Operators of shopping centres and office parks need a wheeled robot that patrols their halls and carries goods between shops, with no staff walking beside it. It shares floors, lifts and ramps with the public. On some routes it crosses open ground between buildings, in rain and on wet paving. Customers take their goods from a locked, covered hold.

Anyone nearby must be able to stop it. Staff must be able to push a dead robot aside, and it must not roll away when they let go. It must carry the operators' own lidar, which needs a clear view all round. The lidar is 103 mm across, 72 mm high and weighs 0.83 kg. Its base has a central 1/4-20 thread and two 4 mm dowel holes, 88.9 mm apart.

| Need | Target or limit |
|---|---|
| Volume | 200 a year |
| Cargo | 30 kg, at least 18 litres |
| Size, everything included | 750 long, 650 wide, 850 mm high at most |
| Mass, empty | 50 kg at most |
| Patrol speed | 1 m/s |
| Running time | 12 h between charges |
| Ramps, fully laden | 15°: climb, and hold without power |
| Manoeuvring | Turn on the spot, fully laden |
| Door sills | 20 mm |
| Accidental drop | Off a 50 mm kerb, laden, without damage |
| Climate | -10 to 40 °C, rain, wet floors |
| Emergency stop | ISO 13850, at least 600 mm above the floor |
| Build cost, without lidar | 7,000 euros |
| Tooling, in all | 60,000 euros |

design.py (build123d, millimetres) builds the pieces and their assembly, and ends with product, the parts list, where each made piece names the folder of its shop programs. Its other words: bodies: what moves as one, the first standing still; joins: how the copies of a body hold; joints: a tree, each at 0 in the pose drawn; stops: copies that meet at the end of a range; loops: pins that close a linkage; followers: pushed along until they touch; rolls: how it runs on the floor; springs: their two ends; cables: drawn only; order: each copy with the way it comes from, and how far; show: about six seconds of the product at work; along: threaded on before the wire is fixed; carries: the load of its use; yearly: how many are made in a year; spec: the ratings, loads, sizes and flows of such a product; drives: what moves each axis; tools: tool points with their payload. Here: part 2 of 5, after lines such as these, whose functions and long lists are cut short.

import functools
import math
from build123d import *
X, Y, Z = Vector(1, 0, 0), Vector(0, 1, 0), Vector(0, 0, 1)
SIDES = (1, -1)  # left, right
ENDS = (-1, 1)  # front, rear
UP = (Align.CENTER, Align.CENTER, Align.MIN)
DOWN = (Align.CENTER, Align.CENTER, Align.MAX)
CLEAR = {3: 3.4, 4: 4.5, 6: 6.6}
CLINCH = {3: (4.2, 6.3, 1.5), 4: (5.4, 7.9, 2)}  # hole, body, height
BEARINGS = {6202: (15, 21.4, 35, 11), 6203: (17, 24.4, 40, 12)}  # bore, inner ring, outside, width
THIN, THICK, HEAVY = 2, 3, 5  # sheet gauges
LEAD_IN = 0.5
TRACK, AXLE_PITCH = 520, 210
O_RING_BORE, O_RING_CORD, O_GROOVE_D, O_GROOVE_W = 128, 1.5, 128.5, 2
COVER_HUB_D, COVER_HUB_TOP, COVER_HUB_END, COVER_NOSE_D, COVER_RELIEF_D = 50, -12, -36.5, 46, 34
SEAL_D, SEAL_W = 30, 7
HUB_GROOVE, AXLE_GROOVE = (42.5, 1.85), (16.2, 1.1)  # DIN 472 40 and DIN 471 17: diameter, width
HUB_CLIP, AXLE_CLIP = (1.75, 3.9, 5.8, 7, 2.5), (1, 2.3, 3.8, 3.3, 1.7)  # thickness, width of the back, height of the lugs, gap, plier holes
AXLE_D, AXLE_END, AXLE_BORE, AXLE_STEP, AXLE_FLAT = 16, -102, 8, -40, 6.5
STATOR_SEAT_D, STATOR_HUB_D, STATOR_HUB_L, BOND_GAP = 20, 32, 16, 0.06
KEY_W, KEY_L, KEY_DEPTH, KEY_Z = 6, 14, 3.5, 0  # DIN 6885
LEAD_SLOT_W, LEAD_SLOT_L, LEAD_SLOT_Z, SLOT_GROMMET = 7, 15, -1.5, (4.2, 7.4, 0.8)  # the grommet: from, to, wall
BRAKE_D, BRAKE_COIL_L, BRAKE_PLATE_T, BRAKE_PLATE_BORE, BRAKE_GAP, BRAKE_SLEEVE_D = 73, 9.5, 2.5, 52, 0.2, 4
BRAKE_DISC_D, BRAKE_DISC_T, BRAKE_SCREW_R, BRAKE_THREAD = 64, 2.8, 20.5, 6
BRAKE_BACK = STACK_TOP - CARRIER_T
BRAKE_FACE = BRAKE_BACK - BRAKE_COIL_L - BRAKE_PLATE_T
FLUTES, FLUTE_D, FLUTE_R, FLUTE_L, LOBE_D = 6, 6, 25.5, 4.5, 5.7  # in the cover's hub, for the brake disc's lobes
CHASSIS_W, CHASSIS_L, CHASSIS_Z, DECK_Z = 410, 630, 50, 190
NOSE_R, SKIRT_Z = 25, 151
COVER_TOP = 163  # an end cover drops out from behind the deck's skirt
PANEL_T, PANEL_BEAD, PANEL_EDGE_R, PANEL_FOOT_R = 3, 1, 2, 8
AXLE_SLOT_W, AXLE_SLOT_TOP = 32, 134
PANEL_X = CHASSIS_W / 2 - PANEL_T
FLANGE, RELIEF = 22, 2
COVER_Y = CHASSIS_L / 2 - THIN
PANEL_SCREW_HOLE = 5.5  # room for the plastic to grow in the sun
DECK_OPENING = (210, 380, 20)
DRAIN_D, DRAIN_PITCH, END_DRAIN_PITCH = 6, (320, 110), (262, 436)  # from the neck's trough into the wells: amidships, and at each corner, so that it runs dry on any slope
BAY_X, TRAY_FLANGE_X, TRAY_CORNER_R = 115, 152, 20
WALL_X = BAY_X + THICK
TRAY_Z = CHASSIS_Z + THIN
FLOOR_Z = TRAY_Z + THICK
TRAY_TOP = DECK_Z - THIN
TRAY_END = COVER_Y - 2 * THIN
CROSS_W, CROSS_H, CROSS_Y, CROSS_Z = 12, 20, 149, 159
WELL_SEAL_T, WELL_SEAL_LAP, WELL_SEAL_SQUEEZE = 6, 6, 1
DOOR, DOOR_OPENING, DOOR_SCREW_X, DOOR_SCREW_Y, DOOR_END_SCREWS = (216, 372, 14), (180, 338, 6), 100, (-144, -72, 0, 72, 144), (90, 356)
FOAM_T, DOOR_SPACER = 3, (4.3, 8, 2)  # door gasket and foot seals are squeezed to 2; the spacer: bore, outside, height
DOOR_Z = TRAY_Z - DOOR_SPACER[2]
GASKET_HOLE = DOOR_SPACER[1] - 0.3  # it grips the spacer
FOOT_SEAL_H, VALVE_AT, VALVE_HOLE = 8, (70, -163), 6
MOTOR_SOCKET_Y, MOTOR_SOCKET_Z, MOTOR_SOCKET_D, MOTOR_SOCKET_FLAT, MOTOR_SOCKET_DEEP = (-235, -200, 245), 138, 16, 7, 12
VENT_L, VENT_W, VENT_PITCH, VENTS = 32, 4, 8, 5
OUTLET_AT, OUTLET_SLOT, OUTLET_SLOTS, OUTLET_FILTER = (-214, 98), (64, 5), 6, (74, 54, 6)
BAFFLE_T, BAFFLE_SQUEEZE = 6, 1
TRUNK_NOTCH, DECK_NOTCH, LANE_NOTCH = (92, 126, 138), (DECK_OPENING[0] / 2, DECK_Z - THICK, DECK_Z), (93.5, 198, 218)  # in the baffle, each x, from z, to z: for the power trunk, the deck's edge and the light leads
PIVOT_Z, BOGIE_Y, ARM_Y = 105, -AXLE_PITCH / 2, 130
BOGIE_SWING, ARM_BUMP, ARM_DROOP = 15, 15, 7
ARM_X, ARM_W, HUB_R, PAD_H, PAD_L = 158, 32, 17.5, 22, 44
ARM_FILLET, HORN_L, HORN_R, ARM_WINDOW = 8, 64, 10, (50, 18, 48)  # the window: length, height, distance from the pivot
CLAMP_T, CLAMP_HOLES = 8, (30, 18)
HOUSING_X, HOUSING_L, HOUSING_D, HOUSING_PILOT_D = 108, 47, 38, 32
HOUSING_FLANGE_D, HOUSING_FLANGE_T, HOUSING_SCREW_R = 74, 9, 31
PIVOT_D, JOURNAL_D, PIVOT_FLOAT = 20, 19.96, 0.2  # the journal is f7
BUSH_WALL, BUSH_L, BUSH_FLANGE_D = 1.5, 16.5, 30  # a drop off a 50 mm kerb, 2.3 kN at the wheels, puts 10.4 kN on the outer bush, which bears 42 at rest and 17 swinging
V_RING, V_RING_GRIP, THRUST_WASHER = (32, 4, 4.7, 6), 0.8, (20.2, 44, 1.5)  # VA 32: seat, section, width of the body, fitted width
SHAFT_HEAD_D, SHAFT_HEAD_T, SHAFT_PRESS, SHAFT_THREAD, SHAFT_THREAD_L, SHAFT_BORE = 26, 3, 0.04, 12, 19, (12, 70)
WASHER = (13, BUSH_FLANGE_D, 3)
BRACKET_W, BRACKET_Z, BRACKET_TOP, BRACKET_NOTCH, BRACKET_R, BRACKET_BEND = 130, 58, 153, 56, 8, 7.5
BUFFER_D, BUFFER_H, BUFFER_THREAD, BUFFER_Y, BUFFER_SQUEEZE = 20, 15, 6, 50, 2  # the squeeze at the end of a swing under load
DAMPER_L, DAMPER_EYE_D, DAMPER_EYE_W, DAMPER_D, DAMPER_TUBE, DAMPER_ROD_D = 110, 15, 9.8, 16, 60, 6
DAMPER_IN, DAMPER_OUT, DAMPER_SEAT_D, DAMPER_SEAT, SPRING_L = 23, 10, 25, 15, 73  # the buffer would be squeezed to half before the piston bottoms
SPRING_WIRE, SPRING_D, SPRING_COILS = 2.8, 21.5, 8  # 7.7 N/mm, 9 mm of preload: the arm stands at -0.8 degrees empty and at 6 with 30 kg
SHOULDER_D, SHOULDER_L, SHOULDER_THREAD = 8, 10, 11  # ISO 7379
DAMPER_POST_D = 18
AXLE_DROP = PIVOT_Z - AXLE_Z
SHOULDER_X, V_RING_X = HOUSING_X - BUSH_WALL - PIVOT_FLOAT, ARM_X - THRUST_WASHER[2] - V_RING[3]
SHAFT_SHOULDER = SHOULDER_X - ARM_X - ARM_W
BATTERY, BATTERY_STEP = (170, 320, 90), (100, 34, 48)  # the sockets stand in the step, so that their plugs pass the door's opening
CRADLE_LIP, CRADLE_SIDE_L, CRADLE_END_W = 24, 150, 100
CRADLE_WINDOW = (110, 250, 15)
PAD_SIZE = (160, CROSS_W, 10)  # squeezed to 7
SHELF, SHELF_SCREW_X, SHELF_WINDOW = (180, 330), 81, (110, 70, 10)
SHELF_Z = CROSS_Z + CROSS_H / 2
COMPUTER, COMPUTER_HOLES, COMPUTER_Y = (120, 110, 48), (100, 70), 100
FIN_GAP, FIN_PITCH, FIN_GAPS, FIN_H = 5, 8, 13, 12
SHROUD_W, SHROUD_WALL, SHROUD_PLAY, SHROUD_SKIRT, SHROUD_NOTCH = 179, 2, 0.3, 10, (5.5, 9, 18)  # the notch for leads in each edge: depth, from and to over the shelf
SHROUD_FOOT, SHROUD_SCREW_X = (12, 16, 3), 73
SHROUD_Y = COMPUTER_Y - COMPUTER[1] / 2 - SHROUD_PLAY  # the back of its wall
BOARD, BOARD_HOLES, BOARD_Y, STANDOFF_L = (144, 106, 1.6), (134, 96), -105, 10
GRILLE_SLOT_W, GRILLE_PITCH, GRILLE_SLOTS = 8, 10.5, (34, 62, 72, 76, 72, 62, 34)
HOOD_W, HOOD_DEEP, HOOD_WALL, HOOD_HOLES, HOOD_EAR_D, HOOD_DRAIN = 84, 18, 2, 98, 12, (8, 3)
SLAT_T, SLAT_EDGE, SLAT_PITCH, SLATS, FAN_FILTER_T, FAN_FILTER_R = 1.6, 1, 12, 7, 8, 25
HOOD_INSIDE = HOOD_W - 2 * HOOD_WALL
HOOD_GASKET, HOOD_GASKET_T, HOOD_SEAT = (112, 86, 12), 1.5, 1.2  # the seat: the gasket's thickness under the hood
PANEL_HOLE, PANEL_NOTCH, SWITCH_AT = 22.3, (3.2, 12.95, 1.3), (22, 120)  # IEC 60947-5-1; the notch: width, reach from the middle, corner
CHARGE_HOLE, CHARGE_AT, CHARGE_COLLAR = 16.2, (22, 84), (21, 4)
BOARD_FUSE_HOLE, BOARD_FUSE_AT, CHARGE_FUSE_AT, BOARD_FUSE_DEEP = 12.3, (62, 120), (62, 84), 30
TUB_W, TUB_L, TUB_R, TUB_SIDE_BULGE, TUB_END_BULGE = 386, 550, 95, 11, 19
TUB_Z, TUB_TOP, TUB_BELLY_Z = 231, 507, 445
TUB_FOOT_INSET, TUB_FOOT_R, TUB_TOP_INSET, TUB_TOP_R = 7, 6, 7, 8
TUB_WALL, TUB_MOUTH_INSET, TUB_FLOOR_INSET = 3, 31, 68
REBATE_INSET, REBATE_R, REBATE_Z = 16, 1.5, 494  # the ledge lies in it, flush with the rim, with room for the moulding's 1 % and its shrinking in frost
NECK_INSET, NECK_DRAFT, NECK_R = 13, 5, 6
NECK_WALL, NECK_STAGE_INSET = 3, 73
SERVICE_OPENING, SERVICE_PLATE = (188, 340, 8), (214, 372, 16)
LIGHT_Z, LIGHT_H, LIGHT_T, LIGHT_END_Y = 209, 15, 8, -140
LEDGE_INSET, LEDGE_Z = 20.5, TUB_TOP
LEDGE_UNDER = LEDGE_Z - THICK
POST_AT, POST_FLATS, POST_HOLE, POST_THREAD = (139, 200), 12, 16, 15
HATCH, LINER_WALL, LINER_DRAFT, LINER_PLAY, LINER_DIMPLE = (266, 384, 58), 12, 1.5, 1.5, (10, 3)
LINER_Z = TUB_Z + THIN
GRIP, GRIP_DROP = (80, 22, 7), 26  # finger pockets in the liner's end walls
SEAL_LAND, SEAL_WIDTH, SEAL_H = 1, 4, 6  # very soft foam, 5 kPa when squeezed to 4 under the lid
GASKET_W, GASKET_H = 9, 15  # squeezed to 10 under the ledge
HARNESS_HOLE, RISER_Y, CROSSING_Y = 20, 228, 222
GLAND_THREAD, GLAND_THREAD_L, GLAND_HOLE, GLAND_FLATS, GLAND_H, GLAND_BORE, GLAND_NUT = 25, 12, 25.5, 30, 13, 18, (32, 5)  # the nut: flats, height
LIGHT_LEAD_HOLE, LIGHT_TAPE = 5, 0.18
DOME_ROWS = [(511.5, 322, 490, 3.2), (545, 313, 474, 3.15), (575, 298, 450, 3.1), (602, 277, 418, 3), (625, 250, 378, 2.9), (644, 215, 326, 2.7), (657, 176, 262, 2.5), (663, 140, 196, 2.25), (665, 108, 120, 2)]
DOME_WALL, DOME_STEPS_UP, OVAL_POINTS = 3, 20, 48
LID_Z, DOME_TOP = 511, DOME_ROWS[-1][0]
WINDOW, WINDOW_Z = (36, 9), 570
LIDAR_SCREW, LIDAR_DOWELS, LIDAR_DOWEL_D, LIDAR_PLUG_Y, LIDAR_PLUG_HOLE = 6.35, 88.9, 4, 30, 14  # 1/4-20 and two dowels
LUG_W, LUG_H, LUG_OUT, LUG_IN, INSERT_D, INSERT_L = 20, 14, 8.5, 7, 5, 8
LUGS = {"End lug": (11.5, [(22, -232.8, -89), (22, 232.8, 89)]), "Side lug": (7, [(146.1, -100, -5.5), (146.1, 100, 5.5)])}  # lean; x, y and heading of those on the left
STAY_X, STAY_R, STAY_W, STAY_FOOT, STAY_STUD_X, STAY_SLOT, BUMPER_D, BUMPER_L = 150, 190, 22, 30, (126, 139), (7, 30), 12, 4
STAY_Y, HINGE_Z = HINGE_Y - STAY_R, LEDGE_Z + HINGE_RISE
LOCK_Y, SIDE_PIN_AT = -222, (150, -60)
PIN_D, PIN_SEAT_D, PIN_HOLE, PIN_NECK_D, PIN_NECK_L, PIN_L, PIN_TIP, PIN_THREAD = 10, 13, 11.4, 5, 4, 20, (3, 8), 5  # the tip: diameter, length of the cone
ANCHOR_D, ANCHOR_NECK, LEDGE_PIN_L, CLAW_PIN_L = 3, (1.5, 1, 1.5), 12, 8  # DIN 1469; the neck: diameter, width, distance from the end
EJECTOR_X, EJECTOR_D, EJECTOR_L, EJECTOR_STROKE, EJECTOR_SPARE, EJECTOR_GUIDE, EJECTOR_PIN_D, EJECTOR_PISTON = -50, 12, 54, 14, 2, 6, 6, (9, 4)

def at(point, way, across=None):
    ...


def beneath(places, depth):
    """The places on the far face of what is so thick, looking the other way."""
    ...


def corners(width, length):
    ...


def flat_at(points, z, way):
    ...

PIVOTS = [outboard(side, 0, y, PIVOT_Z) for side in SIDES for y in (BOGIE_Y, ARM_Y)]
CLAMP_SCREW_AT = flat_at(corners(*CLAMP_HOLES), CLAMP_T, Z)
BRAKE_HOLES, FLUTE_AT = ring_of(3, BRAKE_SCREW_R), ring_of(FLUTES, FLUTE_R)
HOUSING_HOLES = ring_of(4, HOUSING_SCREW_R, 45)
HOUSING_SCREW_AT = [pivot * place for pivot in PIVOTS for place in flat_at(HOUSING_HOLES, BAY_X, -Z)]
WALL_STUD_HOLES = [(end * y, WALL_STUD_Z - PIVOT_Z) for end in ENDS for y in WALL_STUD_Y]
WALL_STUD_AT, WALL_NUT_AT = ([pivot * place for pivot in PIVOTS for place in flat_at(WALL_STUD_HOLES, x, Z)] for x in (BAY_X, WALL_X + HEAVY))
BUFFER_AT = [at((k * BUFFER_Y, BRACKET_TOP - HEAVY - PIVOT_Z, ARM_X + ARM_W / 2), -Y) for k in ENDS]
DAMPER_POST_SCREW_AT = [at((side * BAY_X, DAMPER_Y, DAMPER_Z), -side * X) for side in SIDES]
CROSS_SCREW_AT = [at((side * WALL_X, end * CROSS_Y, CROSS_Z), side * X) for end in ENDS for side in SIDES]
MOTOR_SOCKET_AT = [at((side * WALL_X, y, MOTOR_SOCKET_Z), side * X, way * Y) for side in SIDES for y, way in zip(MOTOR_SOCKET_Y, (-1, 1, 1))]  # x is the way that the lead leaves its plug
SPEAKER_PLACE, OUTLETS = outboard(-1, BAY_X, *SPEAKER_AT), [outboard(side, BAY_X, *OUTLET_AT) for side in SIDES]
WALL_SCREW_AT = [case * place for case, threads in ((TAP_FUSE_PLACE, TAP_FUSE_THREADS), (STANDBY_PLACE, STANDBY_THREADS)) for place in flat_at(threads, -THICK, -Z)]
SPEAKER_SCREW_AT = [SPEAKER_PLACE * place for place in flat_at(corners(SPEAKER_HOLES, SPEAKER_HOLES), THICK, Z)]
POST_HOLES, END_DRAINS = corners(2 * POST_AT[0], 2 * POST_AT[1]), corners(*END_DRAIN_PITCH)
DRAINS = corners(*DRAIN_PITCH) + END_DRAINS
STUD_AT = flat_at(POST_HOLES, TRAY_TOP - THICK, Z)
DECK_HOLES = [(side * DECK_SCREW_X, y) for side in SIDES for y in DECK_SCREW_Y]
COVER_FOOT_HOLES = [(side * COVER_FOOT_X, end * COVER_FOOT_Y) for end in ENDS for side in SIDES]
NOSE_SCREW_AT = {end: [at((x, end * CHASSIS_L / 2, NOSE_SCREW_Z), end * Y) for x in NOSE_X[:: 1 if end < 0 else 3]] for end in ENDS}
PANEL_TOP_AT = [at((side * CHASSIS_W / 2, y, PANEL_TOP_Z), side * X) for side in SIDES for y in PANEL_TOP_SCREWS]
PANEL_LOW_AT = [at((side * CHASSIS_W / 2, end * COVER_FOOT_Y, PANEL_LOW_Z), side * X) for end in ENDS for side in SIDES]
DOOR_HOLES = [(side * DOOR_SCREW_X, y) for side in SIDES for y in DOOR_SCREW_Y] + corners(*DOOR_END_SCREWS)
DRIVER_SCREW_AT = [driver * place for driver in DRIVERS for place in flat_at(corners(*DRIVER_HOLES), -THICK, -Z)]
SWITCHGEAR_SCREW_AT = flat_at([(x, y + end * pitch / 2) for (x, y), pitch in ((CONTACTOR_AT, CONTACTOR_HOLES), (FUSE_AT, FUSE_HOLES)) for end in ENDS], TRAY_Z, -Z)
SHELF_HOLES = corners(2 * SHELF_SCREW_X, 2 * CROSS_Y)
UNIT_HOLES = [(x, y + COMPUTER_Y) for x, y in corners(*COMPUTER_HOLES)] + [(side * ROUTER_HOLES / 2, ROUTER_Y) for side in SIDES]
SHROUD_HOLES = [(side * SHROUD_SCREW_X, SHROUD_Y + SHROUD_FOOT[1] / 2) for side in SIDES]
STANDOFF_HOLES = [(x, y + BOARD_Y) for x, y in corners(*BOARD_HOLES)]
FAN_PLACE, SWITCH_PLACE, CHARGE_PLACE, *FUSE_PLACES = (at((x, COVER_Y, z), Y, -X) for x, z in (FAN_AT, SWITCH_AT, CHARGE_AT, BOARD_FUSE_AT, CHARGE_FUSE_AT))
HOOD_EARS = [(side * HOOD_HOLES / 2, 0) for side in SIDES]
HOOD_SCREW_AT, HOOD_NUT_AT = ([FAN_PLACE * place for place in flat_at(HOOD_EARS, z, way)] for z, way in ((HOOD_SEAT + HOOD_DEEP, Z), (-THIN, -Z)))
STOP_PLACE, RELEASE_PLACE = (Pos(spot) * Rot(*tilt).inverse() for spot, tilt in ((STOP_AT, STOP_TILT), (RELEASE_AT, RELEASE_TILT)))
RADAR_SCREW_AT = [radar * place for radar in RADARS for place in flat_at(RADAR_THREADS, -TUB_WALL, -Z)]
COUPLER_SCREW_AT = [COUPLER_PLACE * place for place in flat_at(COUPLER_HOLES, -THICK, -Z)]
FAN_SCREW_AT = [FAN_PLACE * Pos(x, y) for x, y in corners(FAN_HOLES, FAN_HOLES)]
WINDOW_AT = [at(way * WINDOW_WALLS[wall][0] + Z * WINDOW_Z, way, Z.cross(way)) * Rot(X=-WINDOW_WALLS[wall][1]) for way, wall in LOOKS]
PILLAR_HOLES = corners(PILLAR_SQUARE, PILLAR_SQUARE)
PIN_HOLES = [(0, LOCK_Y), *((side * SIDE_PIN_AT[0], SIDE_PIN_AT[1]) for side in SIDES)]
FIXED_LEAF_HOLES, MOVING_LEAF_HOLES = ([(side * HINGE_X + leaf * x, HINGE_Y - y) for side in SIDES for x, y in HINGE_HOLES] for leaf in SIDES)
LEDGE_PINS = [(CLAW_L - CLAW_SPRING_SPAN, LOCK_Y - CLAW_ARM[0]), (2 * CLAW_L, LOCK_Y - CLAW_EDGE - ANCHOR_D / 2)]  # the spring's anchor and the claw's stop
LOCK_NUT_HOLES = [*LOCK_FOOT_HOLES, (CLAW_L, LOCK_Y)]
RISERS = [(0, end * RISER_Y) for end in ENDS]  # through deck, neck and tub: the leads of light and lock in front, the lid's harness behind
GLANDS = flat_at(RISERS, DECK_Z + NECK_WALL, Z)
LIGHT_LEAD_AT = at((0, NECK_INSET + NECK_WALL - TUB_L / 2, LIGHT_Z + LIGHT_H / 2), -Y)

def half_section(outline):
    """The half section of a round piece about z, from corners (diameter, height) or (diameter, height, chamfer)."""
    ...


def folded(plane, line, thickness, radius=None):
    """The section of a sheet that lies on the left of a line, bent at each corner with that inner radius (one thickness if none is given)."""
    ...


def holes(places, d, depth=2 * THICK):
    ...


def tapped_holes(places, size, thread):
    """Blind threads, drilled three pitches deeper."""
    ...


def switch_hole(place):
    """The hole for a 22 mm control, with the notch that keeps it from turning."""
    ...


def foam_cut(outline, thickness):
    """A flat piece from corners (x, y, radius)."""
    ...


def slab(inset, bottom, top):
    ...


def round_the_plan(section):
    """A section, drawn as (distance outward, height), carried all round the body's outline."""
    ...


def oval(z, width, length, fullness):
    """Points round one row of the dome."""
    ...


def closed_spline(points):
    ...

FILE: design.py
def make_brake_body():
    """Coil body, armature and counter plate of a spring-applied brake, piloted on the stator's hub; drawn released."""
    bore, seam, plate = STATOR_HUB_D + 0.1, BRAKE_BACK - BRAKE_COIL_L, BRAKE_FACE - BRAKE_DISC_T - BRAKE_GAP
    with BuildPart() as body:
        revolve(half_section([(bore, BRAKE_BACK, LEAD_IN), (BRAKE_D, BRAKE_BACK, LEAD_IN), (BRAKE_D, seam + 0.3), (BRAKE_D - 1, seam), (BRAKE_D, seam - 0.3), (BRAKE_D, BRAKE_FACE), (bore, BRAKE_FACE)]), Axis.Z)
        with Locations((0, 0, plate)), PolarLocations((BRAKE_D + BRAKE_DISC_D) / 4, 3):
            Cylinder(BRAKE_SLEEVE_D / 2, BRAKE_FACE - plate, align=UP)
        revolve(half_section([(BRAKE_PLATE_BORE, plate), (BRAKE_D, plate), (BRAKE_D, plate - BRAKE_PLATE_T), (BRAKE_PLATE_BORE, plate - BRAKE_PLATE_T, 1)]), Axis.Z)
        holes(flat_at(BRAKE_HOLES, BRAKE_BACK, Z), 3, BRAKE_THREAD)
    return body.part


def make_brake_disc():
    """Friction disc, whose lobes slide in the flutes of the cover's hub. With the chamfers on both, the hub centres it from 1 mm off; it floats by 0.15."""
    top, bore = BRAKE_FACE - BRAKE_GAP / 2, COVER_HUB_D + 0.4
    face = top - BRAKE_DISC_T
    with BuildPart() as disc:
        revolve(half_section([(bore, top), (BRAKE_DISC_D, top), (BRAKE_DISC_D, face), (bore, face, LEAD_IN)]), Axis.Z)
        with Locations(*flat_at(FLUTE_AT, face + LEAD_IN, Z)):
            Cylinder(LOBE_D / 2, BRAKE_DISC_T - LEAD_IN, align=UP)
            Cone(LOBE_D / 2 - LEAD_IN, LOBE_D / 2, LEAD_IN, align=DOWN)
    return disc.part


def circlip(groove, sizes, side):
    """Drawn sprung into its groove, on a shaft (side 1) or in a bore (side -1); the ring thins toward its lugs."""
    floor, (thickness, back, lug, gap, hole) = groove[0] / 2, sizes
    middle = floor + side * lug / 2
    eyes = [(k * (gap + lug) / 2, -math.sqrt(middle**2 - ((gap + lug) / 2) ** 2)) for k in SIDES]
    rims = sorted([(floor, 0), (floor + side * 0.8 * back, 0.2 * side * back)], reverse=True)
    with BuildPart() as clip:
        with BuildSketch():
            for (radius, y), mode in zip(rims, (Mode.ADD, Mode.SUBTRACT)):
                with Locations((0, y)):
                    Circle(radius, mode=mode)
            with Locations(*eyes):
                Circle(lug / 2 - 0.1)
                Circle(hole / 2, mode=Mode.SUBTRACT)
            Rectangle(gap + 0.6, 4 * floor, align=(Align.CENTER, Align.MAX), mode=Mode.SUBTRACT)
        extrude(amount=thickness)
    return clip.part


def make_hub_circlip():
    return circlip(HUB_GROOVE, HUB_CLIP, -1)


def make_axle_circlip():
    return circlip(AXLE_GROOVE, AXLE_CLIP, 1)


def make_lip_seal():
    shaft = BEARINGS[6203][0]
    with BuildPart() as seal:
        revolve(half_section([(shaft + 3, 0), (SEAL_D, 0, 0.5), (SEAL_D, SEAL_W, 0.5), (SEAL_D - 3.5, SEAL_W), (SEAL_D - 3.5, 2), (shaft + 5, 2), (shaft + 5, SEAL_W - 0.5), (shaft + 3, SEAL_W - 0.5), (shaft, 5), (shaft + 3, 2)]), Axis.Z)
    return seal.part


def make_o_ring():
    with BuildPart() as ring:
        Torus((O_RING_BORE + O_RING_CORD) / 2, O_RING_CORD / 2)
    return ring.part


def make_slot_grommet():
    start, end, wall = SLOT_GROMMET
    with BuildPart() as grommet:
        with BuildSketch(Plane.XZ.offset(-start)):
            SlotOverall(LEAD_SLOT_L, LEAD_SLOT_W, rotation=90)
            SlotOverall(LEAD_SLOT_L - 2 * wall, LEAD_SLOT_W - 2 * wall, rotation=90, mode=Mode.SUBTRACT)
        extrude(amount=start - end)
    return grommet.part


def make_stator_key():
    with BuildPart() as key:
        with BuildSketch():
            SlotOverall(KEY_L, KEY_W)
        extrude(amount=KEY_W)
    return key.part


def make_axle_clamp():
    """Presses on the axle's flat, and so takes the motor's torque."""
    with BuildPart() as clamp:
        with BuildSketch():
            RectangleRounded(PAD_L, ARM_W, 3)
        extrude(amount=CLAMP_T)
        holes(CLAMP_SCREW_AT, CLEAR[6], CLAMP_T)
    return clamp.part


# ---- Suspension


def stop_height(swing, squeeze=BUFFER_SQUEEZE):
    """How far over the pivot an arm's back lies if it has squeezed the buffer by so much after that swing."""
    a = math.radians(swing)
    return (BRACKET_TOP - HEAVY - BUFFER_H + squeeze - PIVOT_Z) * math.cos(a) - (BUFFER_Y + BUFFER_D / 2) * math.sin(a)


def clamp_threads(x):
    return [at((x + u, -HUB_R, w), -Y) for u, w in corners(*CLAMP_HOLES)]


def pivot_bore_rims(arm):
    return arm.edges().filter_by(GeomType.CIRCLE).filter_by(lambda e: e.is_closed)


def axle_seat(x):
    """The seat of one axle, open on the arm's underside, with the four threads for its clamp."""
    holes([(x, -AXLE_DROP, 0)], AXLE_D, ARM_W)
    holes(clamp_threads(x), 6, 2 * HUB_R)


def make_bogie():
    """Shares the load between the front and the middle wheel."""
    reach, back, stop = AXLE_PITCH / 2, stop_height(BOGIE_SWING), BUFFER_Y + BUFFER_D / 2 + 6
    half = [(reach + PAD_L / 2, -HUB_R), (reach + PAD_L / 2, PAD_H - HUB_R), (reach - PAD_L / 2, PAD_H - HUB_R), (stop, back), (1.5 * HUB_R, back), (HUB_R / 2, HUB_R)]
    with BuildPart() as bogie:
        with BuildSketch() as side:
            with BuildLine():
                Polyline(*half, *[(-x, y) for x, y in reversed(half)], close=True)
            make_face()
            fillet(side.vertices().filter_by(lambda v: v.Y > -HUB_R + 1), ARM_FILLET)
            Circle(PIVOT_D / 2, mode=Mode.SUBTRACT)
            with Locations(*[(end * ARM_WINDOW[2], (back - HUB_R) / 2) for end in ENDS]):
                SlotOverall(*ARM_WINDOW[:2], mode=Mode.SUBTRACT)
        extrude(amount=ARM_W / 2, both=True)
        chamfer(pivot_bore_rims(bogie), LEAD_IN)
        for end in ENDS:
            axle_seat(end * reach)
    return bogie.part


def make_rear_arm():
    """Trailing arm: its horn works the spring damper, and its tail meets the droop stop."""
    reach, back, tail, stop = AXLE_PITCH - ARM_Y, stop_height(ARM_BUMP), stop_height(ARM_DROOP, 0), BUFFER_Y + BUFFER_D / 2 + 6
    outline = [(-HUB_R, -HUB_R), (reach + PAD_L / 2, -HUB_R), (reach + PAD_L / 2, back), (HUB_R, back), (HORN_R, 2 * HUB_R), (HORN_R, HORN_L + HORN_R), (-HORN_R, HORN_L + HORN_R), (-HORN_R, tail), (-stop, tail), (-stop, tail - 18)]
    with BuildPart() as arm:
        with BuildSketch() as side:
            with BuildLine():
                Polyline(*outline, close=True)
            make_face()
            fillet(side.vertices().filter_by(lambda v: v.Y > -HUB_R + 1 or v.X < 0), ARM_FILLET)
            Circle(PIVOT_D / 2, mode=Mode.SUBTRACT)
            with Locations((2 * HUB_R + 2, (back - HUB_R) / 2)):
                SlotOverall(2 * HUB_R, ARM_WINDOW[1], mode=Mode.SUBTRACT)
        extrude(amount=ARM_W / 2, both=True)
        chamfer(pivot_bore_rims(arm), LEAD_IN)
        holes([(0, HORN_L, 0)], 6, ARM_W)
        axle_seat(reach)
    return arm.part


def make_pivot_housing():
    """Holds a flanged bush at each end of its bore, with grease between them. Its pilot enters the tray's wall, and its nose carries the V-ring."""
    seat, flange, nose = PIVOT_D + 2 * BUSH_WALL, WALL_X + HEAVY - HOUSING_X, V_RING_X - HOUSING_X
    outside = [(HOUSING_PILOT_D, 0, LEAD_IN), (HOUSING_PILOT_D, flange), (HOUSING_FLANGE_D, flange, 1), (HOUSING_FLANGE_D, flange + HOUSING_FLANGE_T, LEAD_IN), (HOUSING_D, flange + HOUSING_FLANGE_T, 1),
               (HOUSING_D, nose, LEAD_IN), (V_RING[0], nose), (V_RING[0], HOUSING_L, LEAD_IN)]
    inside = [(seat, HOUSING_L, BUSH_WALL), (seat, 0, BUSH_WALL)]
    with BuildPart() as housing:
        revolve(half_section(outside + inside), Axis.Z)
        holes(flat_at(HOUSING_HOLES, 0, Z), 6, HOUSING_L)
    return housing.part


def make_pivot_shaft():
    """Pressed into its arm up to the head, which lies at z = 0. The lock nut holds a washer on its shoulder, which sets the end float; the drop off a kerb bends it with 380 MPa."""
    d, journal, end = PIVOT_D, JOURNAL_D, SHAFT_SHOULDER
    with BuildPart() as shaft:
        revolve(half_section([(0, SHAFT_HEAD_T), (SHAFT_HEAD_D, SHAFT_HEAD_T, LEAD_IN), (SHAFT_HEAD_D, 0), (d + SHAFT_PRESS, 0), (d + SHAFT_PRESS, 2 - ARM_W), (journal, 1 - ARM_W), (journal, end, 2 * LEAD_IN),
                              (SHAFT_THREAD, end), (SHAFT_THREAD, end - 2), (SHAFT_THREAD - 2.6, end - 2), (SHAFT_THREAD - 2.6, end - 5), (SHAFT_THREAD, end - 5), (SHAFT_THREAD, end - SHAFT_THREAD_L, 1.2), (0, end - SHAFT_THREAD_L)]), Axis.Z)
        holes([(0, 0, SHAFT_HEAD_T)], *SHAFT_BORE)
    return shaft.part


def sleeve(bore, outside, length):
    with BuildPart() as ring:
        Cylinder(outside / 2, length, align=UP)
        Hole(bore / 2)
    return ring.part


def make_pivot_bush():
    """Wrapped steel strip with a PTFE lining, which takes blows and small swings that would dent a ball race; the flange's underside lies on z = 0."""
    outside, end = PIVOT_D + 2 * BUSH_WALL, BUSH_WALL - BUSH_L
    with BuildPart() as bush:
        revolve(half_section([(PIVOT_D, BUSH_WALL, 1), (BUSH_FLANGE_D, BUSH_WALL), (BUSH_FLANGE_D, 0), (outside, 0), (outside, end, 0.3), (PIVOT_D, end)]), Axis.Z)
    return bush.part


def make_v_ring():
    """Keeps the well's spray out of the bushes; its lip is drawn a little into the thrust washer."""
    seat, section, body, width = V_RING
    bore, outside = seat - V_RING_GRIP, seat + 2 * section
    with BuildPart() as ring:
        revolve(half_section([(bore, 0), (outside - 1, 0), (outside, body - 1.5), (bore + 3, body - 1), (outside + 1, width - 0.4), (outside, width + 0.2), (bore, body - 0.4)]), Axis.Z)
    return ring.part


def make_thrust_washer():
    """Bonded on the arm's inner side: the outer bush's flange and the V-ring run on it."""
    return sleeve(*THRUST_WASHER)


def make_pivot_washer():
    """Runs on the inner bush's flange."""
    return sleeve(*WASHER)


def make_stop_bracket():
    """Doubles the wall at a pivot, down to the floor, and holds two buffers over the arm; the notch lets a rear arm's horn through."""
    top, reach = BRACKET_TOP - PIVOT_Z, ARM_X + ARM_W - WALL_X
    with BuildPart() as bracket:
        extrude(folded(Plane.YZ, [(BRACKET_Z - PIVOT_Z, 0), (top, 0), (top, reach)], HEAVY, BRACKET_BEND), BRACKET_W / 2, both=True)
        fillet(bracket.edges().filter_by(Axis.Z).group_by(Axis.Y)[0], BRACKET_R)
        with BuildSketch(Plane.XZ.offset(-top)):
            with Locations((0, reach)):
                RectangleRounded(BRACKET_NOTCH, 2 * (ARM_W + 4), 6)
        extrude(amount=HEAVY, mode=Mode.SUBTRACT)
        holes([(0, 0, 0)], HOUSING_PILOT_D + 0.3)
        holes(flat_at(HOUSING_HOLES + WALL_STUD_HOLES, 0, Z), CLEAR[6])
        holes([Pos(Z=-WALL_X) * place for place in BUFFER_AT], CLEAR[6])
    return bracket.part


def make_buffer():
    with BuildPart() as buffer:
        Cylinder(BUFFER_D / 2, BUFFER_H, align=UP)
        Hole(3, BUFFER_THREAD)
    return buffer.part


def make_damper_post():
    """Stands the damper's front eye off the tray's wall; tapped M6 right through."""
    return sleeve(6, DAMPER_POST_D, ARM_X - SHOULDER_L - WALL_X)


def damper_eye(z):
    with Locations(at((0, 0, z), X)):
        Cylinder(DAMPER_EYE_D / 2, DAMPER_EYE_W)
        Hole(SHOULDER_D / 2 + 0.03, DAMPER_EYE_W)


def make_damper_body():
    piston = DAMPER_TUBE - 4 - DAMPER_OUT
    with BuildPart() as body:
        revolve(half_section([(0, 5), (9, 5), (9, DAMPER_SEAT - 4), (DAMPER_SEAT_D, DAMPER_SEAT - 4), (DAMPER_SEAT_D, DAMPER_SEAT), (DAMPER_D, DAMPER_SEAT), (DAMPER_D, DAMPER_TUBE, 1), (DAMPER_ROD_D + 0.1, DAMPER_TUBE),
                              (DAMPER_ROD_D + 0.1, DAMPER_TUBE - 4), (DAMPER_D - 3, DAMPER_TUBE - 4), (DAMPER_D - 3, piston - 6 - DAMPER_IN), (0, piston - 6 - DAMPER_IN)]), Axis.Z)
        damper_eye(0)
    return body.part


def make_damper_rod():
    piston, seat = DAMPER_TUBE - 4 - DAMPER_OUT, DAMPER_SEAT + SPRING_L
    with BuildPart() as rod:
        revolve(half_section([(0, piston - 6), (DAMPER_D - 3.1, piston - 6), (DAMPER_D - 3.1, piston), (DAMPER_ROD_D, piston), (DAMPER_ROD_D, seat - 4), (DAMPER_D, seat - 4), (DAMPER_D, seat), (DAMPER_SEAT_D, seat),
                              (DAMPER_SEAT_D, seat + 4), (9, seat + 4), (9, DAMPER_L - 5), (0, DAMPER_L - 5)]), Axis.Z)
        damper_eye(DAMPER_L)
    return rod.part


def make_damper_spring():
    height = SPRING_L - SPRING_WIRE
    with BuildPart() as spring:
        with BuildLine():
            coil = Helix(height / SPRING_COILS, height, SPRING_D / 2, center=(0, 0, DAMPER_SEAT + SPRING_WIRE / 2))
        with BuildSketch(Plane(coil @ 0, z_dir=coil % 0)):
            Circle(SPRING_WIRE / 2)
        sweep(is_frenet=True)
    return spring.part


# ---- Chassis


def make_tray():
    """The chassis' backbone: a hat section whose walls carry the pivots. The battery comes out through its floor."""
    half = [(WALL_X, TRAY_Z), (WALL_X, TRAY_TOP - THICK), (TRAY_FLANGE_X, TRAY_TOP - THICK)]
    shoulder = TRAY_TOP - 2 * THICK
    with BuildPart() as tray:
        extrude(folded(Plane.XZ, [(-x, z) for x, z in reversed(half)] + half, THICK), TRAY_END, both=True)
        with BuildSketch(Plane.YZ) as side:  # the walls' corners and the flanges stay clear of the deck's noses
            with Locations((0, shoulder - 1)):
                Rectangle(2 * TRAY_END, shoulder, align=(Align.CENTER, Align.MAX))
            fillet(side.vertices().group_by(Axis.Y)[-1], TRAY_CORNER_R)
            Rectangle(2 * (TRAY_END - TRAY_CORNER_R - RELIEF), DECK_Z, align=(Align.CENTER, Align.MIN))
        extrude(amount=TRAY_FLANGE_X, both=True, mode=Mode.INTERSECT)
        holes([pivot * Pos(Z=BAY_X) for pivot in PIVOTS], HOUSING_PILOT_D + 0.3)
        holes(HOUSING_SCREW_AT + CROSS_SCREW_AT + DAMPER_POST_SCREW_AT, CLEAR[6])
        with BuildSketch(*MOTOR_SOCKET_AT):
            Circle(MOTOR_SOCKET_D / 2 + 0.15)
            split(bisect_by=Plane.YZ.offset(MOTOR_SOCKET_FLAT + 0.15), keep=Keep.BOTTOM)
        extrude(amount=-THICK, mode=Mode.SUBTRACT)
        holes(SPEAKER_SCREW_AT + WALL_SCREW_AT, CLEAR[3])
        holes(DRIVER_SCREW_AT + SWITCHGEAR_SCREW_AT, CLEAR[4])
        holes(flat_at(DECK_HOLES, TRAY_TOP, Z) + flat_at(COVER_FOOT_HOLES + DOOR_HOLES, FLOOR_Z, Z), CLINCH[4][0])
        with BuildSketch(Plane.XY.offset(TRAY_Z)):
            RectangleRounded(*DOOR_OPENING)
        extrude(amount=THICK, mode=Mode.SUBTRACT)
        holes(STUD_AT + WALL_STUD_AT, 6)
        holes(flat_at(END_DRAINS, TRAY_TOP, Z), DRAIN_D)
        for places, count, slot in (([SPEAKER_PLACE], VENTS, (VENT_L, VENT_W)), (OUTLETS, OUTLET_SLOTS, OUTLET_SLOT)):
            with BuildSketch(*places):
                with GridLocations(0, VENT_PITCH, 1, count):
                    SlotOverall(*slot)
            extrude(amount=THICK, mode=Mode.SUBTRACT)
    return tray.part


def well_seal_outline():
    """Corners as (y, z, radius): the outer edge is drawn into the end cover and the deck's nose, which squeeze it."""
    inner, back, foot = TRAY_END - WELL_SEAL_LAP, TRAY_END - TRAY_CORNER_R - RELIEF, TRAY_Z - WELL_SEAL_SQUEEZE
    cover, nose, top = (face + WELL_SEAL_SQUEEZE for face in (COVER_Y - THIN, COVER_Y, TRAY_TOP))
    return [(inner, foot, 0), (cover, foot, 3), (cover, COVER_TOP, 0), (nose, COVER_TOP, 0), (nose, top, NOSE_R - THIN + WELL_SEAL_SQUEEZE), (back, top, 0), (back, SKIRT_Z + inner - back, 0), (inner, SKIRT_Z, 0)]


def make_well_seal():
    """Stuck on the end of a tray wall, it shuts the bay off from the spray in the suspension well."""
    return foam_cut(well_seal_outline(), WELL_SEAL_T)


def make_foot_seal():
    """Foam tape in an end cover's bend, from well seal to well seal; the edge of the tray's floor squeezes it."""
    with BuildPart() as seal:
        Box(2 * BAY_X, FOAM_T, FOOT_SEAL_H, align=(Align.CENTER, Align.MAX, Align.MIN))
        fillet(seal.edges().filter_by(Axis.X).group_by(Axis.Z)[0].sort_by(Axis.Y)[-1], THIN)
    return seal.part

def baffle_outline():
    """Corners as (x, z, radius): over the battery and down its side, up the tray's wall and the neck's, and down the shroud's edge to the shelf."""
    battery, top, cradle, shroud = BATTERY[0] / 2, DOOR_Z + THIN + BATTERY[2], DOOR_Z + CRADLE_LIP, SHROUD_W / 2
    neck, roof = TUB_W / 2 - NECK_STAGE_INSET - NECK_WALL + BAFFLE_SQUEEZE / 2, TUB_Z - NECK_WALL + BAFFLE_SQUEEZE

    def notch(edge, x, low, high):
        return [(edge, high, 0), (x, high, 1), (x, low, 1), (edge, low, 0)]

    lip = battery + THIN + LEAD_IN
    half = [(battery, cradle + THICK, 0), (lip, cradle, 0), (lip, FLOOR_Z, 0), (BAY_X, FLOOR_Z, THICK), *notch(BAY_X, *DECK_NOTCH)[:0:-1], (neck, DECK_Z, 0),
            (neck - (roof - DECK_Z) * math.tan(math.radians(NECK_DRAFT)), roof, NECK_R), (shroud, roof, 0), *notch(shroud, *LANE_NOTCH), (shroud, SHELF_Z, 0)]
    return [(-battery, top, 0), (battery, top, 0), *notch(battery, *TRUNK_NOTCH), *half, *[(-x, z, radius) for x, z, radius in reversed(half)]]


def make_air_baffle():
    """Stuck between the tray's walls at the computer's front, it shuts the bay round the battery, the shelf and the shroud: the fins are the air's way on. It is bent to pass the service opening."""
    return foam_cut(baffle_outline(), BAFFLE_T)


def make_fin_shroud():
    """Roofs the computer's fins over their whole length, and walls the bay off from the shelf up to the service plate, but for a window at their ends.
    It lifts out with the shelf; it stands on z = 0, and the back of its wall lies on y = 0."""
    inner, roof, (depth, low, high) = COMPUTER[0] + 2 * SHROUD_PLAY, COMPUTER[2] + SHROUD_PLAY, SHROUD_NOTCH
    with BuildPart() as shroud:
        with BuildSketch(Plane.XZ):
            Rectangle(SHROUD_W, TUB_Z - SHELF_Z - THIN - SHROUD_PLAY, align=(Align.CENTER, Align.MIN))
            with Locations((0, roof)):
                Rectangle(FIN_GAPS * FIN_PITCH, FIN_H + SHROUD_PLAY, align=(Align.CENTER, Align.MAX), mode=Mode.SUBTRACT)
            with Locations(*[(side * SHROUD_W / 2, (low + high) / 2) for side in SIDES]):
                RectangleRounded(2 * depth, high - low, THIN, mode=Mode.SUBTRACT)
        extrude(amount=SHROUD_WALL)
        tunnel = [(-inner / 2, roof - SHROUD_SKIRT), (-inner / 2, roof), (inner / 2, roof), (inner / 2, roof - SHROUD_SKIRT)]
        extrude(folded(Plane.XZ, tunnel, SHROUD_WALL, SHROUD_PLAY), COMPUTER[1], dir=Y)
        with Locations(*[(x, y - SHROUD_Y, 0) for x, y in SHROUD_HOLES]):
            Box(*SHROUD_FOOT, align=UP)
            Hole(CLEAR[3] / 2, SHROUD_FOOT[2])
    return shroud.part


def screwed_plate(outline, screws):
    with BuildPart() as plate:
        with BuildSketch():
            RectangleRounded(*outline)
        extrude(amount=THIN)
        holes(flat_at(screws, 0, Z), CLEAR[4])
    return plate.part


def make_battery_door():
    """Drops out from under the tray with the battery on it, when the robot is on a service stand; the battery is charged in place."""
    with BuildPart() as door:
        add(screwed_plate(DOOR, DOOR_HOLES))
        holes([(*VALVE_AT, 0)], VALVE_HOLE)
    return door.part


def make_door_gasket():
    """Closed-cell foam, stuck on the door; a spacer round each screw sets its squeeze."""
    with BuildPart() as gasket:
        with BuildSketch():
            RectangleRounded(*DOOR)
            RectangleRounded(*DOOR_OPENING, mode=Mode.SUBTRACT)
            with Locations(*DOOR_HOLES):
                Circle(GASKET_HOLE / 2, mode=Mode.SUBTRACT)
        extrude(amount=FOAM_T)
    return gasket.part


def make_drain_valve():
    """Lets water out of the bay's lowest point, and none in; the door's upper face is z = 0."""
    d, lip = VALVE_HOLE, VALVE_HOLE + 2
    with BuildPart() as valve:
        revolve(half_section([(d - 2, 0.6), (lip, 0.6), (lip, 0), (d, 0), (d, -THIN), (lip - 1, -THIN), (1, -THIN - 3), (0, -THIN - 3), (0, -THIN - 2), (d - 2, -THIN)]), Axis.Z)
    return valve.part


def make_deck():
    """The chassis' top, with a round nose at each end and a flange for each side panel."""
    end, flat, edge = CHASSIS_L / 2, CHASSIS_L / 2 - NOSE_R - 2 * RELIEF, PANEL_X - 2 * THIN - RELIEF
    with BuildPart() as deck:
        extrude(folded(Plane.YZ, [(end, SKIRT_Z), (end, DECK_Z), (-end, DECK_Z), (-end, SKIRT_Z)], THIN, NOSE_R - THIN), PANEL_X, both=True)
        with Locations(*[(side * PANEL_X, 0, DECK_Z) for side in SIDES]):
            Box(2 * (PANEL_X - edge), 2 * (flat + RELIEF), 4 * THIN, mode=Mode.SUBTRACT)
        extrude(folded(Plane.XZ, [(PANEL_X, DECK_Z - FLANGE), (PANEL_X, DECK_Z), (-PANEL_X, DECK_Z), (-PANEL_X, DECK_Z - FLANGE)], THIN), flat, both=True)
        with BuildSketch(Plane.XY.offset(DECK_Z)):
            RectangleRounded(*DECK_OPENING)
        extrude(amount=-THIN, mode=Mode.SUBTRACT)
        holes(flat_at(DECK_HOLES, DECK_Z, Z), CLEAR[4])
        holes(STUD_AT, CLEAR[6])
        holes(flat_at(DRAINS, DECK_Z, Z), DRAIN_D)
        holes(GLANDS, GLAND_HOLE)
        holes(NOSE_SCREW_AT[-1] + NOSE_SCREW_AT[1], CLEAR[3])
        holes(beneath(PANEL_TOP_AT, PANEL_T), CLINCH[4][0])
    return deck.part


def end_cover(end):
    """The plate that closes one end, with a foot under the tray and a flange for each side panel."""
    top, low, y = COVER_TOP, CHASSIS_Z + 2 * THIN + RELIEF, COVER_Y
    foot = [(end * (y - FLANGE), CHASSIS_Z), (end * y, CHASSIS_Z), (end * y, top)]
    wings = [(PANEL_X, end * (y - FLANGE)), (PANEL_X, end * y), (-PANEL_X, end * y), (-PANEL_X, end * (y - FLANGE))]
    extrude(folded(Plane.YZ, foot[::end], THIN), PANEL_X - 2 * THIN - RELIEF, both=True)
    extrude(folded(Plane.XY.offset(low), wings[::end], THIN), top - low, dir=Z)
    holes(beneath(NOSE_SCREW_AT[end], THIN), CLINCH[3][0])
    holes(beneath(PANEL_LOW_AT, PANEL_T), CLINCH[4][0])
    holes(flat_at(COVER_FOOT_HOLES, CHASSIS_Z, Z), CLEAR[4])


def make_front_cover():
    with BuildPart() as cover:
        end_cover(-1)
    return cover.part


def make_rear_cover():
    """Carries the fan with its hood, the main switch, the charge socket and two fuses"""
    with BuildPart() as cover:
        end_cover(1)
        switch_hole(SWITCH_PLACE)
        holes([CHARGE_PLACE], CHARGE_HOLE)
        holes(FUSE_PLACES, BOARD_FUSE_HOLE)
        holes(FAN_SCREW_AT, CLEAR[4])
        holes(HOOD_NUT_AT, CLINCH[4][0])
        with BuildSketch(FAN_PLACE):
            for k, length in enumerate(GRILLE_SLOTS):
                with Locations((0, (k - len(GRILLE_SLOTS) // 2) * GRILLE_PITCH)):
                    SlotOverall(length, GRILLE_SLOT_W)
        extrude(amount=-THIN, mode=Mode.SUBTRACT)
    return cover.part


def make_fan_hood():
    """Louvre over the air inlet: its slats overlap and fall outward at 45 degrees, and it holds the filter against the cover"""
    pitch, edge, width, reach = SLAT_PITCH, SLAT_EDGE, SLAT_T * math.sqrt(2), (HOOD_W - HOOD_WALL) / 2
    with BuildPart() as hood:
        with BuildSketch(Plane.YZ):
            with Locations(*[(k * pitch - HOOD_W / 2, HOOD_DEEP) for k in range(SLATS)]):
                Polygon((edge, 0), (edge, -edge), (pitch, -pitch), (pitch + width - edge, -pitch), (pitch + width - edge, edge - pitch), (width, 0), align=None)
        extrude(amount=reach, both=True)
        split(bisect_by=Plane.XZ.offset(-reach))
        with BuildSketch():
            RectangleRounded(HOOD_W, HOOD_W, HOOD_WALL / 2)
            SlotCenterToCenter(HOOD_HOLES, HOOD_EAR_D)
            Rectangle(HOOD_INSIDE, HOOD_INSIDE, mode=Mode.SUBTRACT)
        extrude(amount=HOOD_DEEP)
        holes(flat_at(HOOD_EARS, 0, Z), CLEAR[4], HOOD_DEEP)
        with Locations((0, -HOOD_W / 2, 0)):
            Box(HOOD_DRAIN[0], 3 * HOOD_WALL, HOOD_DRAIN[1], align=UP, mode=Mode.SUBTRACT)
    return hood.part


def make_hood_gasket():
    """Keeps the rain that runs down the rear cover out of the inlet."""
    with BuildPart() as gasket:
        with BuildSketch():
            RectangleRounded(*HOOD_GASKET)
            Rectangle(HOOD_INSIDE, HOOD_INSIDE, mode=Mode.SUBTRACT)
        extrude(amount=HOOD_GASKET_T)
        holes(flat_at(HOOD_EARS, 0, Z), CLEAR[4])
    return gasket.part


def make_fan_filter():
    """Open-cell foam, 30 pores an inch; its corners clear the fan's screws. It is changed from outside, by the hood's two screws."""
    with BuildPart() as pad:
        with BuildSketch():
            RectangleRounded(HOOD_INSIDE, HOOD_INSIDE, FAN_FILTER_R)
        extrude(amount=FAN_FILTER_T)
    return pad.part


def make_side_panel():
    """Closes a suspension well. It is the same fore and aft, so it serves both sides; z runs outward."""
    with BuildPart() as panel:
        with BuildSketch() as side:
            with Locations((0, CHASSIS_Z)):
                Rectangle(CHASSIS_L + 2 * PANEL_BEAD, DECK_Z + PANEL_BEAD - CHASSIS_Z, align=(Align.CENTER, Align.MIN))
            fillet(side.vertices().group_by(Axis.Y)[-1], NOSE_R + PANEL_BEAD)
            with Locations((0, AXLE_SLOT_TOP)), GridLocations(AXLE_PITCH, 0, 3, 1):
                with Locations((0, -AXLE_SLOT_TOP / 2)):
                    SlotOverall(AXLE_SLOT_TOP, AXLE_SLOT_W, rotation=90, mode=Mode.SUBTRACT)
            fillet(side.vertices().group_by(Axis.Y)[0], PANEL_FOOT_R)
        extrude(amount=PANEL_T)
        fillet(panel.edges().group_by(Axis.Z)[-1], PANEL_EDGE_R)
        holes([(p.position.Y, p.position.Z, PANEL_T) for p in PANEL_TOP_AT + PANEL_LOW_AT if p.position.X > 0], PANEL_SCREW_HOLE, PANEL_T)
    return panel.part


def make_cross_member():
    """Ties the tray's walls, holds the battery down and carries the electronics shelf."""
    with BuildPart() as bar:
        Box(2 * BAY_X, CROSS_W, CROSS_H)
        tapped_holes([at((side * BAY_X, 0, 0), side * X) for side in SIDES], 6, POST_THREAD)
        holes([(side * SHELF_SCREW_X, 0, 0) for side in SIDES], 4, CROSS_H)
    return bar.part


def make_battery_cradle():
    """Locates the battery by a lip on each side; it is bonded on the door."""
    x, y = BATTERY[0] / 2 + THIN + 0.5, BATTERY[1] / 2 + THIN + 0.5
    with BuildPart() as cradle:
        with BuildSketch():
            RectangleRounded(2 * (x - 2 * THIN - RELIEF), 2 * (y - 2 * THIN - RELIEF), 4)
        extrude(amount=THIN)
        for plane, half, length in ((Plane.XZ, x, CRADLE_SIDE_L), (Plane.YZ, y, CRADLE_END_W)):
            extrude(folded(plane, [(-half, CRADLE_LIP), (-half, 0), (half, 0), (half, CRADLE_LIP)], THIN), length / 2, both=True)
        with BuildSketch():
            RectangleRounded(*CRADLE_WINDOW)
        extrude(amount=THIN, mode=Mode.SUBTRACT)
    return cradle.part


def make_battery_pad():
    with BuildPart() as pad:
        Box(*PAD_SIZE, align=DOWN)
    return pad.part


def make_air_filter():
    """Open-cell foam, 20 pores an inch, glued by its rim behind an outlet against spray; only filtered air passes it, outward."""
    with BuildPart() as pad:
        Box(*OUTLET_FILTER, align=DOWN)
    return pad.part


def make_electronics_shelf():
    """Lifts out through the cargo hatch with the computer, the router and the power board."""
    with BuildPart() as shelf:
        with BuildSketch():
            RectangleRounded(*SHELF, 8)
            with Locations((0, BOARD_Y)):
                RectangleRounded(*SHELF_WINDOW, mode=Mode.SUBTRACT)
        extrude(amount=THIN)
        holes(flat_at(SHELF_HOLES + UNIT_HOLES, 0, Z), CLEAR[4])
        holes(flat_at(STANDOFF_HOLES + SHROUD_HOLES, 0, Z), CLINCH[3][0])
    return shelf.part


def make_power_board():
    """Converters, controller, watchdog and outputs; drawn bare."""
    with BuildPart() as board:
        Box(*BOARD, align=UP)
        holes(flat_at(corners(*BOARD_HOLES), 0, Z), 3.2)
    return board.part


# ---- Body


@functools.cache
def tub_body(wall=0):
    """The tub as one solid, or with a wall the room inside it: it swells from the foot to the belly and rolls in to the ledge's rebate."""
    foot, top, crest, root = (-TUB_FOOT_INSET, TUB_Z), (-TUB_TOP_INSET, TUB_TOP), (-REBATE_INSET, TUB_TOP), (-REBATE_INSET - LEAD_IN, REBATE_Z)
    with BuildSketch(mode=Mode.PRIVATE) as section:
        with BuildLine():
            Polyline(foot, (-2 * TUB_MOUTH_INSET, TUB_Z), (-2 * TUB_MOUTH_INSET, REBATE_Z), root, crest, top)
            TangentArc((0, TUB_BELLY_Z), top, tangent=(0, 1))
            TangentArc((0, TUB_BELLY_Z), foot, tangent=(0, -1))
        make_face()
        fillet(section.vertices().sort_by_distance((*top, 0))[0], TUB_TOP_R)
        fillet(section.vertices().sort_by_distance((*crest, 0))[0], REBATE_R)
        fillet(section.vertices().sort_by_distance((*root, 0))[0], TUB_WALL)
        fillet(section.vertices().sort_by_distance((*foot, 0))[0], TUB_FOOT_R)
        if wall:
            offset(amount=-wall)
            fillet(section.vertices().sort_by(Axis.Y)[-1], REBATE_R)
    return round_the_plan(section.sketch).fuse(slab(1.5 * TUB_MOUTH_INSET, TUB_Z + wall, REBATE_Z - wall)).clean()


def make_tub():
    """One seamless shell that stands on the neck's rim; its mouth and the middle of its floor are routed out."""
    with BuildPart() as tub:
        add(tub_body())
        add(tub_body(TUB_WALL), mode=Mode.SUBTRACT)
        add(slab(TUB_MOUTH_INSET, TUB_BELLY_Z, LID_Z), mode=Mode.SUBTRACT)
        add(slab(TUB_FLOOR_INSET, DECK_Z, TUB_BELLY_Z), mode=Mode.SUBTRACT)
        holes(flat_at(POST_HOLES, TUB_Z, Z), POST_HOLE)
        holes(flat_at(RISERS, TUB_Z, Z), HARNESS_HOLE)
        holes(RADAR_SCREW_AT, CLEAR[3])
    return tub.part


def neck_line(rim):
    """The neck's upper face, from the outer wall at that height through the trough to the stage that carries the cargo."""
    lean, floor = math.tan(math.radians(NECK_DRAFT)), DECK_Z + NECK_WALL
    wall = lambda z: -NECK_INSET - NECK_WALL - (TUB_Z - z) * lean
    return [(wall(rim), rim), (wall(floor), floor), (-NECK_STAGE_INSET, floor), (-NECK_STAGE_INSET - (TUB_Z - floor) * lean, TUB_Z), (2 - TUB_R, TUB_Z)]


@functools.cache
def neck_skin(rim):
    return round_the_plan(folded(Plane.XY, neck_line(rim), NECK_WALL, NECK_R)).fuse(slab(TUB_R - 3, TUB_Z - NECK_WALL, TUB_Z)).clean()


def make_neck():
    """Dark tray under the tub. Its trough drains what gets past the ledge; its raised middle and two glands keep that off the electronics."""
    with BuildPart() as neck:
        add(neck_skin(TUB_Z + NECK_WALL))
        split(bisect_by=Plane.XY.offset(TUB_Z), keep=Keep.BOTTOM)
        holes(flat_at(DECK_HOLES, DECK_Z, Z), CLEAR[4])
        holes(flat_at(POST_HOLES, DECK_Z, Z), POST_HOLE)
        holes(flat_at(DRAINS, DECK_Z, Z), DRAIN_D)
        with BuildSketch(Plane.XY.offset(TUB_Z)):
            RectangleRounded(*SERVICE_OPENING)
        extrude(amount=-NECK_WALL, mode=Mode.SUBTRACT)
        holes(GLANDS, GLAND_HOLE)
        holes([LIGHT_LEAD_AT], LIGHT_LEAD_HOLE)
    return neck.part


def make_service_plate():
    """The cargo's floor, on the neck's stage and the shelf's posts; it lifts out to bare the electronics."""
    return screwed_plate(SERVICE_PLATE, SHELF_HOLES)


def make_tub_gasket():
    """Foam tape under the ledge's edge: a tub that is 2.6 short still squeezes it by 2.4. The squeeze is drawn half into each side."""
    foot = (REBATE_Z + LEDGE_UNDER - GASKET_H) / 2
    with BuildPart() as gasket:
        add(slab(LEDGE_INSET + LEAD_IN, foot, foot + GASKET_H))
        add(slab(LEDGE_INSET + LEAD_IN + GASKET_W, foot, foot + GASKET_H), mode=Mode.SUBTRACT)
    return gasket.part


def make_light_strip():
    """Opal LED strip, across the front and round both corners."""
    lean = math.tan(math.radians(NECK_DRAFT))
    back = [(-NECK_INSET - (TUB_Z - z) * lean + LIGHT_TAPE, z) for z in (LIGHT_Z + LIGHT_H, LIGHT_Z)]
    with BuildSketch(mode=Mode.PRIVATE) as section:
        with BuildLine():
            Polyline(*back, *[(x + LIGHT_T, z) for x, z in reversed(back)], close=True)
        make_face()
        fillet(section.vertices().sort_by(Axis.X)[-2:], LIGHT_T / 2)
    with BuildPart() as strip:
        add(round_the_plan(section.sketch))
        split(bisect_by=Plane.XZ.offset(-LIGHT_END_Y))
    return strip.part


def hexagon_post(flats, length, size, thread):
    with BuildPart() as post:
        with BuildSketch():
            RegularPolygon(flats / 2, 6, major_radius=False)
        extrude(amount=length)
        tapped_holes([at((0, 0, 0), -Z), at((0, 0, length), Z)], size, thread)
    return post.part


def make_post():
    """Screws onto a stud of the tray, down on the deck, and carries the ledge."""
    return hexagon_post(POST_FLATS, LEDGE_UNDER - DECK_Z, 6, POST_THREAD)


@functools.cache
def liner_body(wall=0):
    height = LEDGE_Z - LINER_Z
    with BuildPart(mode=Mode.PRIVATE) as body:
        with BuildSketch(Plane.XY.offset(height)):
            RectangleRounded(*HATCH)
            offset(amount=-LINER_PLAY - wall)
        extrude(amount=wall - height, taper=LINER_DRAFT)
        fillet(body.edges().group_by(Axis.Z)[0], 2 * LINER_WALL - wall)
        if not wall:
            with Locations(*SHELF_HOLES):
                Cone(LINER_DIMPLE[0] / 2, LINER_DIMPLE[0] / 2 - 1, LINER_DIMPLE[1], align=UP, mode=Mode.SUBTRACT)
        else:
            with BuildSketch(Plane.XZ):
                with Locations((0, height - GRIP_DROP)):
                    SlotOverall(*GRIP[:2])
            extrude(amount=HATCH[1] / 2 - LINER_PLAY - wall + GRIP[2] - GRIP_DROP * math.tan(math.radians(LINER_DRAFT)), both=True)
    return body.part


def make_liner():
    """Insulating cargo bin. It drops in through the hatch, its dimples sit on the service plate's screws, and it lifts out by two finger pockets."""
    with BuildPart() as liner:
        add(liner_body())
        add(liner_body(LINER_WALL), mode=Mode.SUBTRACT)
    return liner.part


def make_ledge():
    """The dark rim round the dome: it carries hinges, lock and seal."""
    with BuildPart() as ledge:
        add(slab(LEDGE_INSET, 0, THICK))
        with BuildSketch():
            RectangleRounded(*HATCH)
        extrude(amount=THICK, mode=Mode.SUBTRACT)
        holes(flat_at(POST_HOLES, 0, Z), CLEAR[6])
        holes(flat_at(FIXED_LEAF_HOLES, 0, Z) + [Pos(Z=-LEDGE_UNDER) * place for place in COUPLER_SCREW_AT], CLEAR[3])
        holes([(EJECTOR_X, LOCK_Y, 0)], EJECTOR_D + 0.3)
        holes(flat_at(LOCK_NUT_HOLES, 0, Z), CLINCH[4][0])
        holes(flat_at(LEDGE_PINS, 0, Z), ANCHOR_D)
        holes(flat_at(PIN_HOLES, 0, Z), PIN_HOLE)
        with BuildSketch():
            with Locations(*[(side * (STAY_X + LEAD_IN), STAY_Y) for side in SIDES]):
                SlotOverall(*reversed(STAY_SLOT), rotation=90)
        extrude(amount=THICK, mode=Mode.SUBTRACT)
        holes([(0, CROSSING_Y, 0)], HARNESS_HOLE)
    return ledge.part


def make_lid_seal():
    """Stuck on the ledge round the hatch. The squeeze is drawn half into each side."""
    with BuildPart() as seal:
        with BuildSketch():
            for grow, mode in ((SEAL_LAND + SEAL_WIDTH, Mode.ADD), (SEAL_LAND, Mode.SUBTRACT)):
                RectangleRounded(HATCH[0] + 2 * grow, HATCH[1] + 2 * grow, HATCH[2] + grow, mode=mode)
        extrude(amount=SEAL_H)
    return seal.part


# ---- Lid


def even_rows():
    """The dome's rows at even steps along its meridian, so that the loft doesn't ripple."""
    spots = [Vector(width / 2, length / 2, z) for z, width, length, _ in DOME_ROWS]
    reach = [sum((b - a).length for a, b in zip(spots[:k], spots[1 : k + 1])) for k in range(len(spots))]
    meridian, fullness = (Edge.make_spline(points, parameters=reach).geom_adaptor() for points in (spots, [Vector(r, row[3]) for r, row in zip(reach, DOME_ROWS)]))
    steps = [reach[-1] * k / DOME_STEPS_UP for k in range(DOME_STEPS_UP + 1)]
    return [(meridian.Value(t).Z(), 2 * meridian.Value(t).X(), 2 * meridian.Value(t).Y(), fullness.Value(t).Y()) for t in steps]


@functools.cache
def dome_body(wall=0):
    """The dome as one solid, or with a wall the room inside it, each point moved in square to the skin."""
    rows, wires = [oval(*row) for row in even_rows()], []
    for i, row in enumerate(rows):
        points = []
        for k, point in enumerate(row):
            rise = sum(((rows[j + 1][k] - rows[j][k]).normalized() for j in (i - 1, i) if 0 <= j < len(rows) - 1), Vector())
            out = (row[(k + 1) % len(row)] - row[k - 1]).cross(rise).normalized()
            out = Z if row is rows[-1] else Vector(out.X, out.Y) / (1 - out.Z**2) if row is rows[0] else out  # rim and crown stay flat
            points.append(point - out * wall)
        wires.append(closed_spline(points))
    return Solid.make_loft(wires)


def make_dome():
    with BuildPart() as dome:
        add(dome_body())
        add(dome_body(DOME_WALL), mode=Mode.SUBTRACT)
        with BuildSketch(*WINDOW_AT):
            SlotOverall(*WINDOW)
        extrude(amount=2 * DOME_WALL, both=True, mode=Mode.SUBTRACT)
        holes(flat_at(PILLAR_HOLES, DOME_TOP, Z), CLEAR[4])
        holes(flat_at([(0, 0), (0, LIDAR_PLUG_Y)], DOME_TOP, Z), LIDAR_PLUG_HOLE)
        switch_hole(STOP_PLACE)
        holes([RELEASE_PLACE], PANEL_HOLE)
    return dome.part


def dome_lug(name):
    """Bonded inside the dome's rim and screwed to the lid plate, so that the two are one stiff shell; x runs outward."""
    lean = math.tan(math.radians(LUGS[name][0]))
    with BuildPart() as lug:
        with BuildSketch(Plane.XZ):
            with BuildLine():
                Polyline((-LUG_IN, 0), (LUG_OUT, 0), (LUG_OUT - LUG_H * lean, LUG_H), (-LUG_IN, LUG_H), close=True)
            make_face()
        extrude(amount=LUG_W / 2, both=True)
        holes([(0, 0, 0)], INSERT_D, INSERT_L + 1.5)
    return lug.part


def make_end_lug():
    return dome_lug("End lug")


def make_side_lug():
    return dome_lug("Side lug")


def make_camera_window():
    with BuildPart() as window:
        with BuildSketch():
            SlotOverall(WINDOW[0] - 0.4, WINDOW[1] - 0.4)
        extrude(amount=THIN)
    return window.part
